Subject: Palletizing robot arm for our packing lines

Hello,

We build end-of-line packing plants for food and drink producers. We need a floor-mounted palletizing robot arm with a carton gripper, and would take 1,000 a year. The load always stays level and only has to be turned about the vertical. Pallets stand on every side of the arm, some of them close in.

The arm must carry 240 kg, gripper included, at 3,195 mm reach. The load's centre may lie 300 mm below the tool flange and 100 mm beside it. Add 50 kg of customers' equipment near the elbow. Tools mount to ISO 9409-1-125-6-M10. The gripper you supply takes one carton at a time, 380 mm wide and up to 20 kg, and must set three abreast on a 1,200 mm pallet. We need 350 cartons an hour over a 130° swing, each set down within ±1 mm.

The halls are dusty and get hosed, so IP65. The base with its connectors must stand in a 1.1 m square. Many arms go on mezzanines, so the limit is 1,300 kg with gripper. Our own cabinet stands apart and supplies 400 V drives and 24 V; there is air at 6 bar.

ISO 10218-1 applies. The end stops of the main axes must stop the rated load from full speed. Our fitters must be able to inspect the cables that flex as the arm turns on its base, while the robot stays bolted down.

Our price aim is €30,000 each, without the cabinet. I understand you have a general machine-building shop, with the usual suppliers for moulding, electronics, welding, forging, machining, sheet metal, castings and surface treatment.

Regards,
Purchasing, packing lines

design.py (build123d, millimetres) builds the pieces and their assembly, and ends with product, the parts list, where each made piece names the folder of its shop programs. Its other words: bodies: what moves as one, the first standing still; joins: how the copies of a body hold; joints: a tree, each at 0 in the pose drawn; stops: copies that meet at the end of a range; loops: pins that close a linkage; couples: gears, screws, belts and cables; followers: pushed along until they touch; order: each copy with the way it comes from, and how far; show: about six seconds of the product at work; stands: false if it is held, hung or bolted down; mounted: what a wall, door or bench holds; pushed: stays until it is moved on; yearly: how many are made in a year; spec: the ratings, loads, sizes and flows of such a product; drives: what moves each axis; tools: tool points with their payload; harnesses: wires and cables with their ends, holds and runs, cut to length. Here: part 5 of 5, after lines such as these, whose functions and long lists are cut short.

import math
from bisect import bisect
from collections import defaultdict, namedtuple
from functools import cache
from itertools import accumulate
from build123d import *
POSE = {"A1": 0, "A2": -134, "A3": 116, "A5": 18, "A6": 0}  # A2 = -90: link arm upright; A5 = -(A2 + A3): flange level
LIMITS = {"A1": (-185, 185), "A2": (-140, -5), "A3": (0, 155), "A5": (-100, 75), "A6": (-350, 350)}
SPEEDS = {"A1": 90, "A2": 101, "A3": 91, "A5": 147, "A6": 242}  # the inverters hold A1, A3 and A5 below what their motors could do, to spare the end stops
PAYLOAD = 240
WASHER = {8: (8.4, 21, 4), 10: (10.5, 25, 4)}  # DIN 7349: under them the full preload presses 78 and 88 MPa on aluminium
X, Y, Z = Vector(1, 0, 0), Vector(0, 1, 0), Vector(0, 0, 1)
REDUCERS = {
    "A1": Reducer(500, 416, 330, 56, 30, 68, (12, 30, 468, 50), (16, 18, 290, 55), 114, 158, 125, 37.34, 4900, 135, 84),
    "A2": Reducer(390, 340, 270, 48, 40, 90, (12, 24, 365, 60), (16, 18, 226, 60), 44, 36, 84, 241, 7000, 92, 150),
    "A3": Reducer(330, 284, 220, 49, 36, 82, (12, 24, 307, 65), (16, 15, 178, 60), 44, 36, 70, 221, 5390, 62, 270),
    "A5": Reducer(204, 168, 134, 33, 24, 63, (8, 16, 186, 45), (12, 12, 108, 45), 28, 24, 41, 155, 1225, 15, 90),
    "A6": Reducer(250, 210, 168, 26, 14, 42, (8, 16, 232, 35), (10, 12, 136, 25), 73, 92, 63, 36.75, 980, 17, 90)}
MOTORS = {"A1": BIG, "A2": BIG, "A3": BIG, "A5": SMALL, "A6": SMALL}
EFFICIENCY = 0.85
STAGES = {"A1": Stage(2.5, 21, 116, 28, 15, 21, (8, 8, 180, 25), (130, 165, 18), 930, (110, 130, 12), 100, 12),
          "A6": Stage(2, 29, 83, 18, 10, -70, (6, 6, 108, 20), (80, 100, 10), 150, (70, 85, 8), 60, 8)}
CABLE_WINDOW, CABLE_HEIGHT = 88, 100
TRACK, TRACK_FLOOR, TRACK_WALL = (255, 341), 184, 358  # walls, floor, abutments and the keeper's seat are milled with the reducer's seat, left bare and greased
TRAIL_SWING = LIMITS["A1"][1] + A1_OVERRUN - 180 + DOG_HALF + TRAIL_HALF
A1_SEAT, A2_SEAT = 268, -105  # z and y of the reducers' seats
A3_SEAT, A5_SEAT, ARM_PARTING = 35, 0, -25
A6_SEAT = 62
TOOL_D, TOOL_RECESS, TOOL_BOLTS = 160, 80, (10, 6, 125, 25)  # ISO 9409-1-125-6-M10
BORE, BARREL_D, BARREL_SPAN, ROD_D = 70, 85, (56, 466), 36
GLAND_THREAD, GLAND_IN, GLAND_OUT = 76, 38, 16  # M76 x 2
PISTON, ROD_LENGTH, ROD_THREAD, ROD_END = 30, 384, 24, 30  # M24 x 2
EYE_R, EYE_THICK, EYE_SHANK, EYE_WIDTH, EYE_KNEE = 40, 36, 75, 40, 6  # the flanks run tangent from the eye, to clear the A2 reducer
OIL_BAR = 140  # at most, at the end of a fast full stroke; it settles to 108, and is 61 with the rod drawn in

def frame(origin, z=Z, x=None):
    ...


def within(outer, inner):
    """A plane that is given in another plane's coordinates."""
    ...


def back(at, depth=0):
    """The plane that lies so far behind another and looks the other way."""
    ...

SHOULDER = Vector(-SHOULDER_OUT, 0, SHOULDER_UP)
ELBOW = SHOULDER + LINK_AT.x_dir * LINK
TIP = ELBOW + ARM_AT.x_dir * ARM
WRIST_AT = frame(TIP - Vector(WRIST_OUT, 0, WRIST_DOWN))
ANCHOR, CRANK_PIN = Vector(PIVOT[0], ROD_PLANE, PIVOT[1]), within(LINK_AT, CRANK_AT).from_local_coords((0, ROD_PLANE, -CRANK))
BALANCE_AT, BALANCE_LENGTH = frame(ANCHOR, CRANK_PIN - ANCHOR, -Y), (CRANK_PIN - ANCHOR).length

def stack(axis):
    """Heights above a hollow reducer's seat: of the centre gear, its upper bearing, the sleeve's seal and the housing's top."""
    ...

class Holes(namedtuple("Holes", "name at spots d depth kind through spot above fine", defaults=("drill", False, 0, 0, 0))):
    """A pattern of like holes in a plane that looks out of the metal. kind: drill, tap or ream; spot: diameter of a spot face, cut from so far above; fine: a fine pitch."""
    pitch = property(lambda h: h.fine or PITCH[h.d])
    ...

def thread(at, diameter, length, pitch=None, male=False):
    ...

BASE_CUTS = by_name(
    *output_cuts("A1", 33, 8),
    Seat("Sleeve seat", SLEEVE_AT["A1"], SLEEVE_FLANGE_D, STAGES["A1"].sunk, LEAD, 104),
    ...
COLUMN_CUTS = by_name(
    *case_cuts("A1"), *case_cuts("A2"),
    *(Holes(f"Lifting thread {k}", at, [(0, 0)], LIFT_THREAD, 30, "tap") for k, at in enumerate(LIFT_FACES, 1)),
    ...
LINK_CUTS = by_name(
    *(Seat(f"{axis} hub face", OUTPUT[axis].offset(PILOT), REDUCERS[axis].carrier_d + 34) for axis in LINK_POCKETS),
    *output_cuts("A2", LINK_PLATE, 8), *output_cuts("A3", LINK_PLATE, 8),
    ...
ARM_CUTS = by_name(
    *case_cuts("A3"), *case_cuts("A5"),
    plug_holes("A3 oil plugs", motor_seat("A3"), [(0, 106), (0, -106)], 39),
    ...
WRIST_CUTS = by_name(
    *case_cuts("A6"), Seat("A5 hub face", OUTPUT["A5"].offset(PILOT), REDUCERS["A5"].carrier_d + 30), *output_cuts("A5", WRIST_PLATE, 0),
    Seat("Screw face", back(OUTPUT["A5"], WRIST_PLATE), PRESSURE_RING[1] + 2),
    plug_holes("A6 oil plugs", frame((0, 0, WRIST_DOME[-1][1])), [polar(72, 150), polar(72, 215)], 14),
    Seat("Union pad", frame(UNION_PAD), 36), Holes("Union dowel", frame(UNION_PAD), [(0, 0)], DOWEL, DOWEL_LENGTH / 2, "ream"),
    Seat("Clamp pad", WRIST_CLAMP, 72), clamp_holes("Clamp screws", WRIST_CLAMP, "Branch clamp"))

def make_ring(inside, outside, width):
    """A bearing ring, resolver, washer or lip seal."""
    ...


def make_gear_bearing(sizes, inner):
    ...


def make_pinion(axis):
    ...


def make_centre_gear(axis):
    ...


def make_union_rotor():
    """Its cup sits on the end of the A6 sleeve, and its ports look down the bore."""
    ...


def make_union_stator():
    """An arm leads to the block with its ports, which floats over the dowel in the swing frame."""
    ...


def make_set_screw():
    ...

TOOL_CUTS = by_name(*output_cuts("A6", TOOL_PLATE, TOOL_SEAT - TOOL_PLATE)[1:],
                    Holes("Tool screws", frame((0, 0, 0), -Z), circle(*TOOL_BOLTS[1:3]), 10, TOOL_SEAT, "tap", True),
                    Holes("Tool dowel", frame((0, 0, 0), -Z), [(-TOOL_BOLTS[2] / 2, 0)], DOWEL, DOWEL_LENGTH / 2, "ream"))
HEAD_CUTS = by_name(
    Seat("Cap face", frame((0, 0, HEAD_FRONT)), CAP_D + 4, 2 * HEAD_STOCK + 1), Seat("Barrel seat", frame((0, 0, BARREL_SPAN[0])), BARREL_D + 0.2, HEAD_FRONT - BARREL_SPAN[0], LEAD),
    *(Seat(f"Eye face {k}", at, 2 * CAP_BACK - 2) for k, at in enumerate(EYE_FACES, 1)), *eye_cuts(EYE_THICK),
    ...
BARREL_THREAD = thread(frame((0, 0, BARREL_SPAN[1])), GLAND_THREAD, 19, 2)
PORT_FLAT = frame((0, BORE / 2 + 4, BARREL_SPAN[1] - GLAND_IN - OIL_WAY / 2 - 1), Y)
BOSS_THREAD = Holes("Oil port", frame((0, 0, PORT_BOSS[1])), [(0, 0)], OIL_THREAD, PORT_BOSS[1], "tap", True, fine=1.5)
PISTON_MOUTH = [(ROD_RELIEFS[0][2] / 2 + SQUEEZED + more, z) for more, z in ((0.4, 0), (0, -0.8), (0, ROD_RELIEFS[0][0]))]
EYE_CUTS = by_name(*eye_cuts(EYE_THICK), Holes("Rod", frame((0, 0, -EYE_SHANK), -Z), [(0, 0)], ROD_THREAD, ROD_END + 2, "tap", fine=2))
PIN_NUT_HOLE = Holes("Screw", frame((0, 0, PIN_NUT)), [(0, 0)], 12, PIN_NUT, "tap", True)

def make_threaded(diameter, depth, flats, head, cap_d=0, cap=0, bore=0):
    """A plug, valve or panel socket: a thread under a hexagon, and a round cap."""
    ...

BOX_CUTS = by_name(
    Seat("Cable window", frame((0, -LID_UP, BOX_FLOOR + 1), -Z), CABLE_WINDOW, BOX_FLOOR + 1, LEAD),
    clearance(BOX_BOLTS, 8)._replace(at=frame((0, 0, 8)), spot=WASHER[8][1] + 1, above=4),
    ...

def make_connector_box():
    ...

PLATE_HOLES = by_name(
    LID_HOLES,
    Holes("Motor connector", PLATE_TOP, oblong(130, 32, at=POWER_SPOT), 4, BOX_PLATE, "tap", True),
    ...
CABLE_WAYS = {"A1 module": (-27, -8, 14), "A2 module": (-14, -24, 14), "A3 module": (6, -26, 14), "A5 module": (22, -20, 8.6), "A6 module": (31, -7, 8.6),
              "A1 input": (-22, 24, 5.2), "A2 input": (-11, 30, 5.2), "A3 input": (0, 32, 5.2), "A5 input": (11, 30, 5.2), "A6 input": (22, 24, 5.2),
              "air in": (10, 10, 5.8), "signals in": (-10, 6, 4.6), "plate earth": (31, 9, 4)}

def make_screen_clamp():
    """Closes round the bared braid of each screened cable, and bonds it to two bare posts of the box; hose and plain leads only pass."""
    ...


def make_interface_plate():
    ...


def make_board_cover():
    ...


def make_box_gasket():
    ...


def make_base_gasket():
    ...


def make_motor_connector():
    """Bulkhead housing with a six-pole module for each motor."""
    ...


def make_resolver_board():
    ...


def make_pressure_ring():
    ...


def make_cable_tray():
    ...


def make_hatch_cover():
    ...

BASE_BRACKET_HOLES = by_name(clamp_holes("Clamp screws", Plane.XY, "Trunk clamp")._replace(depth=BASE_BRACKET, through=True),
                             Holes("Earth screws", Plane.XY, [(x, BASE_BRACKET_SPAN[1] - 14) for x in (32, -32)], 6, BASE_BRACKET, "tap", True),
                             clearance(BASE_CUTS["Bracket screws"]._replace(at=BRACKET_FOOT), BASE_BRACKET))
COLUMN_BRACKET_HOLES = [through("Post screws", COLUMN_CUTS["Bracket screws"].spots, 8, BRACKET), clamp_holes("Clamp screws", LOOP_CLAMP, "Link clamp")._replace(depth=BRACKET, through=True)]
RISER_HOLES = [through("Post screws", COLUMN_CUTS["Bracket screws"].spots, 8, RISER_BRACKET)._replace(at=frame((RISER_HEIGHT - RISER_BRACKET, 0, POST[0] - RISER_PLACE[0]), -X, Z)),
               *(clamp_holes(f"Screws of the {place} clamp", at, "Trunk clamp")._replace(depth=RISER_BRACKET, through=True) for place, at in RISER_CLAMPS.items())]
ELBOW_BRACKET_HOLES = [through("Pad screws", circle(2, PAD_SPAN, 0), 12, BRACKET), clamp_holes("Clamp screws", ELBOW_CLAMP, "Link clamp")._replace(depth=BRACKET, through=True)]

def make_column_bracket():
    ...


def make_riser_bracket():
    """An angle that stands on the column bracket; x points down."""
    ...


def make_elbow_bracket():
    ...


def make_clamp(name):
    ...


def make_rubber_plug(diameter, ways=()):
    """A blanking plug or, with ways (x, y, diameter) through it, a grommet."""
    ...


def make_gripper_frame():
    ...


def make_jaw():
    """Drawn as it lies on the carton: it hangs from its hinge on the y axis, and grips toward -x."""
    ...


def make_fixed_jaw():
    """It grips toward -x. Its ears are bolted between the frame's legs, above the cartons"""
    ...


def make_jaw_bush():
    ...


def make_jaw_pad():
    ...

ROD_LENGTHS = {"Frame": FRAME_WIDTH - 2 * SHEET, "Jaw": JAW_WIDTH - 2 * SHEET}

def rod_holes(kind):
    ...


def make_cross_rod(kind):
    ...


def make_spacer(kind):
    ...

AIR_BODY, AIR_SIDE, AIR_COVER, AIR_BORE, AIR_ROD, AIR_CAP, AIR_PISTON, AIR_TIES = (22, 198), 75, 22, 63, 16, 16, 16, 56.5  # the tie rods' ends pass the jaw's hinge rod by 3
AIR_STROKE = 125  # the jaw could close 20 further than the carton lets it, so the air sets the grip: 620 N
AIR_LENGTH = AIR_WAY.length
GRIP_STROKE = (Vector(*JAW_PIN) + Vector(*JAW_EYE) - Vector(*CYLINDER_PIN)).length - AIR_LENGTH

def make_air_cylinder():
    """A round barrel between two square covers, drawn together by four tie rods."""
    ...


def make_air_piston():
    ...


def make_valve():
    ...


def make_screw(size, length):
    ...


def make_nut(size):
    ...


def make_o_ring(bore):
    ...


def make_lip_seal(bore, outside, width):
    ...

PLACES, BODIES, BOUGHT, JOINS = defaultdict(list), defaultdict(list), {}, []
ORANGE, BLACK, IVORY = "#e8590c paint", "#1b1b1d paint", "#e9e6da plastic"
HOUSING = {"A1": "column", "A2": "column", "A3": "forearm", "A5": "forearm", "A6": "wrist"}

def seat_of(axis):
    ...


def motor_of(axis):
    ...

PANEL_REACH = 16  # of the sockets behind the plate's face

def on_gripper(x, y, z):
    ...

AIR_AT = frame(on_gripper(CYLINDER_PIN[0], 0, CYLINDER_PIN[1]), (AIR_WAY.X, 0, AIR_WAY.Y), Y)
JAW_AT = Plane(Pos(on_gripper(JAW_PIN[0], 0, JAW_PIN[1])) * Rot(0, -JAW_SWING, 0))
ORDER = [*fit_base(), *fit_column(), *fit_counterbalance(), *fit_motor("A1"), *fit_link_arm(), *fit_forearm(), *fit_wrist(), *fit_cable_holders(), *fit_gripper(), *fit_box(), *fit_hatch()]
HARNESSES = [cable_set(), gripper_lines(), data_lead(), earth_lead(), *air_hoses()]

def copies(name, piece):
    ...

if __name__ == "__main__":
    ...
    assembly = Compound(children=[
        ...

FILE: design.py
        *copies("A6 bearing outer ring", make_gear_bearing(STAGES["A6"].bearing, inner=False)),  # A6 bearing outer ring
        *copies("A6 bearing inner ring", make_gear_bearing(STAGES["A6"].bearing, inner=True)),  # A6 bearing inner ring
        *copies("A6 centre gear", make_centre_gear("A6")),  # A6 centre gear
        *copies("A6 pinion", make_pinion("A6")),  # A6 pinion
        *copies("A6 sleeve seal", make_lip_seal(*STAGES["A6"].seal)),  # A6 sleeve seal
        *copies("Union rotor", make_union_rotor()),  # Union rotor
        *copies("Union stator", make_union_stator()),  # Union stator
        *copies("Set screw", make_set_screw()),  # Set screw
        *copies("Pressure ring", make_pressure_ring()),  # Pressure ring
        *copies("Column bracket", make_column_bracket()),  # Column bracket
        *copies("Riser bracket", make_riser_bracket()),  # Riser bracket
        *copies("Elbow bracket", make_elbow_bracket()),  # Elbow bracket
        *copies("Link clamp", make_clamp("Link clamp")),  # Link clamp
        *copies("Deck clamp", make_clamp("Deck clamp")),  # Deck clamp
        *copies("Branch clamp", make_clamp("Branch clamp")),  # Branch clamp
        *copies("Gripper frame", make_gripper_frame()),  # Gripper frame
        *copies("Frame rod", make_cross_rod("Frame")),  # Frame rod
        *copies("Valve", make_valve()),  # Valve
        *copies("Air cylinder", make_air_cylinder()),  # Air cylinder
        *copies("Air piston", make_air_piston()),  # Air piston
        *copies("Jaw rod", make_cross_rod("Jaw")),  # Jaw rod
        *copies("Jaw spacer", make_spacer("Jaw")),  # Jaw spacer
        *copies("Frame spacer", make_spacer("Frame")),  # Frame spacer
        *copies("Jaw", make_jaw()),  # Jaw
        *copies("Fixed jaw", make_fixed_jaw()),  # Fixed jaw
        *copies("Jaw bush", make_jaw_bush()),  # Jaw bush
        *copies("Jaw pad", make_jaw_pad()),  # Jaw pad
        *copies("Interface plate", make_interface_plate()),  # Interface plate
        *copies("Motor connector", make_motor_connector()),  # Motor connector
        *copies("Data socket", make_threaded(20, PANEL_REACH, 25, 4, 23, 18, 19)),  # Data socket
        *copies("Signal socket", make_threaded(16, PANEL_REACH, 19, 4, 12, 12, 9)),  # Signal socket
        *copies("Air coupling", make_threaded(16, PANEL_REACH, 19, 5, 14, 14, 6)),  # Air coupling
        *copies("Earth nut", make_nut(6)),  # Earth nut
        *copies("Base gasket", make_base_gasket()),  # Base gasket
        *copies("Connector box", make_connector_box()),  # Connector box
        *copies("Cable grommet", make_rubber_plug(CABLE_WINDOW, CABLE_WAYS.values())),  # Cable grommet
        *copies("Screen clamp", make_screen_clamp()),  # Screen clamp
        *copies("Resolver board", make_resolver_board()),  # Resolver board
        *copies("Box gasket", make_box_gasket()),  # Box gasket
        *copies("Board cover", make_board_cover()),  # Board cover
        *copies("Cable tray", make_cable_tray()),  # Cable tray
        *copies("Hatch cover", make_hatch_cover()),  # Hatch cover
        *copies("O-ring 21", make_o_ring(21)),  # O-ring 21
        *copies("O-ring 32", make_o_ring(32)),  # O-ring 32
        *copies("O-ring 48", make_o_ring(48)),  # O-ring 48
        *copies("O-ring 65", make_o_ring(65)),  # O-ring 65
        *copies("O-ring 68", make_o_ring(68)),  # O-ring 68
        *copies("O-ring 89", make_o_ring(89)),  # O-ring 89
        *copies("O-ring 108", make_o_ring(108)),  # O-ring 108
        *copies("O-ring 109", make_o_ring(109)),  # O-ring 109
        *copies("O-ring 162", make_o_ring(162)),  # O-ring 162
        *copies("O-ring 204", make_o_ring(204)),  # O-ring 204
        *copies("O-ring 278", make_o_ring(278)),  # O-ring 278
        *copies("O-ring 334", make_o_ring(334)),  # O-ring 334
        *copies("O-ring 410", make_o_ring(410)),  # O-ring 410
        *copies("Washer M8", make_ring(*WASHER[8])),  # Washer M8
        *copies("Washer M10", make_ring(*WASHER[10])),  # Washer M10
        *copies("Nut M8", make_nut(8)),  # Nut M8
        *copies("Screw M3x8", make_screw(3, 8)),  # Screw M3x8
        *copies("Screw M4x10", make_screw(4, 10)),  # Screw M4x10
        *copies("Screw M6x12", make_screw(6, 12)),  # Screw M6x12
        *copies("Screw M6x16", make_screw(6, 16)),  # Screw M6x16
        *copies("Screw M6x20", make_screw(6, 20)),  # Screw M6x20
        *copies("Screw M6x40", make_screw(6, 40)),  # Screw M6x40
        *copies("Screw M6x45", make_screw(6, 45)),  # Screw M6x45
        *copies("Screw M6x65", make_screw(6, 65)),  # Screw M6x65
        *copies("Screw M6x80", make_screw(6, 80)),  # Screw M6x80
        *copies("Screw M8x20", make_screw(8, 20)),  # Screw M8x20
        *copies("Screw M8x25", make_screw(8, 25)),  # Screw M8x25
        *copies("Screw M8x30", make_screw(8, 30)),  # Screw M8x30
        *copies("Screw M8x35", make_screw(8, 35)),  # Screw M8x35
        *copies("Screw M8x45", make_screw(8, 45)),  # Screw M8x45
        *copies("Screw M8x110", make_screw(8, 110)),  # Screw M8x110
        *copies("Screw M10x25", make_screw(10, 25)),  # Screw M10x25
        *copies("Screw M12x30", make_screw(12, 30)),  # Screw M12x30
        *copies("Screw M12x40", make_screw(12, 40)),  # Screw M12x40
        *copies("Screw M12x45", make_screw(12, 45)),  # Screw M12x45
        *copies("Screw M12x50", make_screw(12, 50)),  # Screw M12x50
        *copies("Screw M12x60", make_screw(12, 60)),  # Screw M12x60
        *copies("Screw M12x65", make_screw(12, 65)),  # Screw M12x65
        *copies("Screw M12x180", make_screw(12, 180)),  # Screw M12x180
        *copies("Screw M16x55", make_screw(16, 55)),  # Screw M16x55
        *copies("Screw M16x60", make_screw(16, 60)),  # Screw M16x60
    ])


def made(folder, material, finish, *cuts, threads=()):
    tapped = [each for cut in cuts if isinstance(cut, Holes) for each in cut.threads()]
    return {"folder": folder, "material": material, "finish": finish, "threads": [*tapped, *threads]}


def travel(axis):
    return [limit - POSE[axis] for limit in LIMITS[axis]]


def hinge(name, on, moves, at, axis, **more):
    return {"name": name, "type": "hinge", "on": on, "moves": moves, "at": at, "axis": axis, **more}


def ratio(axis):
    return REDUCERS[axis].ratio * (STAGES[axis].wheel / STAGES[axis].pinion if axis in STAGES else 1)


def drive(axis):
    """Rated as the weaker of motor and reducer."""
    m, r = MOTORS[axis], REDUCERS[axis]
    rotor = next(name for name in BODIES[f"{axis} rotor"] if "motor rotor" in name)
    return {"joint": axis, "by": [rotor.replace("rotor", "stator"), rotor], "speed": SPEEDS[axis], "brake": True,
            "rated": min(r.rated, int(m.stall * ratio(axis) * EFFICIENCY)), "peak": min(2.5 * r.rated, int(m.peak * ratio(axis) * EFFICIENCY))}


def couples(axis):
    sense = -1 if axis in ("A1", "A3") else 1  # there the case turns and the carrier stands
    fast, part = (f"{axis} centre gear", "shaft") if axis in STAGES else (f"{axis} rotor", "gear")
    yield {"follows": fast, "drive": axis, "ratio": sense * REDUCERS[axis].ratio, "between": [f"{axis} input {part}-1", f"{axis} crankshaft-1"], "unit": True}
    if axis in STAGES:
        yield {"follows": f"{axis} rotor", "drive": fast, "ratio": -STAGES[axis].wheel / STAGES[axis].pinion, "between": [f"{axis} pinion-1", f"{fast}-1"]}


def go(seconds, a1, a2, a3, a6):
    return {"move": {axis: angle - POSE[axis] for axis, angle in zip(POSE, (a1, a2, a3, -a2 - a3, a6))}, "seconds": seconds}


def grip(stroke):
    return {"move": {"stroke": stroke}, "seconds": 0.6}


AXES = {"A1": ("base", "column", Vector(0, 0, A1_SEAT), -Z), "A2": ("column", "link arm", SHOULDER + Y * A2_SEAT, -Y), "A3": ("link arm", "forearm", ELBOW + Y * A3_SEAT, -Y),
        "A5": ("forearm", "wrist", TIP + Y * A5_SEAT, -Y), "A6": ("wrist", "flange", on_gripper(0, 0, A6_SEAT), -Z)}
IRON, CAST_ALUMINIUM, SHEET_ALUMINIUM, GEAR_STEEL, PLATE_STEEL = "ductile iron", "aluminium A356", "aluminium 5052-H32", "case-hardening steel 16MnCr5", "mild steel S235"

product = {
    "name": "Five-axis palletizing robot, 240 kg, 3195 mm reach",
    "yearly": 1000,
    "pieces": {
        "Base": made("base", IRON, BLACK, *BASE_CUTS.values()),
        "Rotating column": made("rotating_column", IRON, ORANGE, *COLUMN_CUTS.values()),
        "Link arm": made("link_arm", IRON, ORANGE, *LINK_CUTS.values()),
        "Forearm": made("forearm", CAST_ALUMINIUM, ORANGE, *ARM_CUTS.values()),
        "Swing frame": made("swing_frame", CAST_ALUMINIUM, ORANGE, *WRIST_CUTS.values()),
        "Tool flange": made("tool_flange", "steel C45", "blackened steel", *TOOL_CUTS.values()),
        **{f"{axis} {name}": made(f"{axis} {name}".lower().replace(" ", "_"), material, "steel") for axis in STAGES
           for name, material in (("pinion", GEAR_STEEL), ("centre gear", GEAR_STEEL), ("cable sleeve", "steel C45"))},
        "Cylinder head": made("cylinder_head", "cast steel", BLACK, *HEAD_CUTS.values()),
        "Barrel": made("barrel", "structural steel S355", BLACK, threads=[BARREL_THREAD]),
        "Gland": made("gland", IRON, BLACK, threads=[thread(frame((0, 0, -4)), GLAND_THREAD, 14, 2, True)]),
        "Piston": made("piston", IRON, "steel", threads=[thread(frame((0, 0, PISTON_MOUTH[-1][1])), ROD_THREAD, PISTON + PISTON_MOUTH[-1][1], 2)]),
        "Piston rod": made("piston_rod", "alloy steel 42CrMo4", "chrome", threads=[thread(frame((0, 0, z)), ROD_THREAD, ROD_END - 4, 2, True) for z in (-4, ROD_LENGTH + ROD_END)]),
        "Rod eye": made("rod_eye", "steel C45", "blackened steel", *EYE_CUTS.values()),
        "Pivot pin": made("pivot_pin", "alloy steel 42CrMo4", "blackened steel"),
        "Pin nut": made("pin_nut", PLATE_STEEL, "zinc steel", PIN_NUT_HOLE),
        "Oil pipe": made("oil_pipe", PLATE_STEEL, "zinc steel"),
        "Port boss": made("port_boss", "structural steel S355", BLACK, BOSS_THREAD),
        "Pressure ring": made("pressure_ring", "steel C45", "zinc steel"),
        "Trailing stop": made("trailing_stop", "wear steel 450 HB", "blackened steel"),
        "Trailing buffer": made("trailing_buffer", "TPU", "black plastic"),
        "Stop dog": made("stop_dog", "wear steel 450 HB", "blackened steel"),
        "Stop keeper": made("stop_keeper", PLATE_STEEL, BLACK),
        "Shoulder buffer": made("shoulder_buffer", "aluminium 1050-H14", ORANGE),
        "Elbow buffer": made("elbow_buffer", "aluminium 1050-H14", ORANGE),
        "Buffer": made("buffer", "aluminium 1050-H14", ORANGE),
        "Hatch cover": made("hatch_cover", SHEET_ALUMINIUM, BLACK),
        "Base bracket": made("base_bracket", PLATE_STEEL, "zinc steel", *BASE_BRACKET_HOLES.values()),
        "Connector box": made("connector_box", CAST_ALUMINIUM, BLACK, *BOX_CUTS.values()),
        "Interface plate": made("interface_plate", PLATE_STEEL, "zinc steel", *PLATE_HOLES.values()),
        "Board cover": made("board_cover", PLATE_STEEL, "zinc steel"),
        "Base gasket": made("base_gasket", "rubber NBR", "black rubber"),
        "Box gasket": made("box_gasket", "rubber NBR", "black rubber"),
        "Resolver board": made("resolver_board", "FR4", "green plastic"),
        "Forearm cover": made("forearm_cover", SHEET_ALUMINIUM, ORANGE),
        "Cable tray": made("cable_tray", SHEET_ALUMINIUM, "aluminium"),
        "Cover gasket": made("cover_gasket", "rubber NBR", "black rubber"),
        "Riser bracket": made("riser_bracket", PLATE_STEEL, BLACK, *RISER_HOLES),
        "Column bracket": made("column_bracket", PLATE_STEEL, BLACK, *COLUMN_BRACKET_HOLES),
        "Elbow bracket": made("elbow_bracket", PLATE_STEEL, BLACK, *ELBOW_BRACKET_HOLES),
        "Gripper frame": made("gripper_frame", SHEET_ALUMINIUM, "aluminium"),
        "Jaw": made("jaw", SHEET_ALUMINIUM, "aluminium"),
        "Fixed jaw": made("fixed_jaw", SHEET_ALUMINIUM, "aluminium"),
        "Jaw pad": made("jaw_pad", "rubber NBR", "grey rubber"),
        **{f"{kind} rod": made(f"{kind.lower()}_rod", "stainless steel 303", "stainless steel", *rod_holes(kind)) for kind in ROD_LENGTHS},
        **{f"{kind} spacer": made(f"{kind.lower()}_spacer", "aluminium 6061-T6", "aluminium") for kind in ROD_LENGTHS},
        **BOUGHT},
    "bodies": BODIES,
    "joins": JOINS,
    "joints": [
        # the controller allows only those pairs of A2 and A3 at which A5 can keep the flange level; each range stands alone here
        *(hinge(axis, *AXES[axis], range=travel(axis)) for axis in AXES),
        *(hinge(f"{axis} centre gear", HOUSING[axis], f"{axis} centre gear", back(seat_of(axis), stack(axis)[1]).origin, AXES[axis][3]) for axis in STAGES),
        *(hinge(f"{axis} rotor", HOUSING[axis], f"{axis} rotor", motor_of(axis).origin, AXES[axis][3]) for axis in AXES),
        hinge("trailing stop", "base", "trailing stop", (0, 0, TRACK_FLOOR), Z, range=[-TRAIL_SWING, TRAIL_SWING]),
        hinge("counterbalance", "column", "cylinder", ANCHOR, Y),
        {"name": "piston", "type": "slide", "on": "cylinder", "moves": "piston", "at": BALANCE_AT.offset(BARREL_SPAN[1]).origin, "axis": BALANCE_AT.z_dir,
         "range": [end + EYE_SHANK + ROD_LENGTH - BALANCE_LENGTH for end in (BARREL_SPAN[0] + PISTON, BARREL_SPAN[1] - GLAND_IN)]},
        hinge("jaw", "flange", "jaw", JAW_AT.origin, Y), hinge("air cylinder", "flange", "air cylinder", AIR_AT.origin, Y),
        {"name": "stroke", "type": "slide", "on": "air cylinder", "moves": "air piston", "at": AIR_AT.offset(AIR_BODY[1]).origin, "axis": AIR_AT.z_dir, "range": [0, AIR_STROKE]}],
    "loops": [{"between": ["piston", "link arm"], "at": CRANK_PIN, "axis": Y},
              {"between": ["air piston", "jaw"], "at": AIR_AT.offset(AIR_LENGTH).origin, "axis": Y}],
    "couples": [couple for axis in AXES for couple in couples(axis)],
    "followers": [{"joint": "trailing stop", "between": ["Trailing stop-1", "Stop dog-1"], "pushed": True}],
    # the axes end at limits of the controller; the buffers of A1, A2, A3 and A5 stand a degree or more beyond them
    "stops": [{"joint": "trailing stop", "at": side * TRAIL_SWING, "between": [f"Trailing stop-{k}", "Base-1"]} for k, side in ((1, -1), (2, 1))],
    "drives": [*map(drive, AXES), {"joint": "stroke", "by": ["Air cylinder-1", "Air piston-1"], "rated": 1670, "peak": 1870, "speed": 100}],
    "tools": [{"on": "Tool flange-1", "at": WRIST_AT.origin, "payload_kg": PAYLOAD}],
    "harnesses": HARNESSES,
    "order": ORDER,
    "show": [go(1.1, 0, -82, 103, 0), go(0.6, 0, -72, 109, 0), grip(GRIP_STROKE), go(0.6, 0, -82, 103, 0), go(2.4, 130, -56, 72, 90), go(0.8, 130, -34, 82, 90), grip(0),
             go(0.7, 130, -60, 74, 90), go(2.4, 0, POSE["A2"], POSE["A3"], 0)],
    "stands": False,
    "mounted": ["Base-1"],
    "spec": {"grams": 1119600, "volts": 400, "ip": 65, "mates": [["Tool flange-1", f"PCD {TOOL_BOLTS[2]}"]],
             "loads": [{"in": "Barrel-1", "bar": OIL_BAR}, {"on": "Tool flange-1", "newtons": round(9.81 * PAYLOAD), "way": -Z}],
             "flows": [{"of": "hydraulic oil", "bar": OIL_BAR, "bore": 12, "in": within(BALANCE_AT, PORT_FLAT.offset(-2)).origin,
                        "out": within(BALANCE_AT, HEAD_CUTS["Front accumulator"].at).origin}]},
}
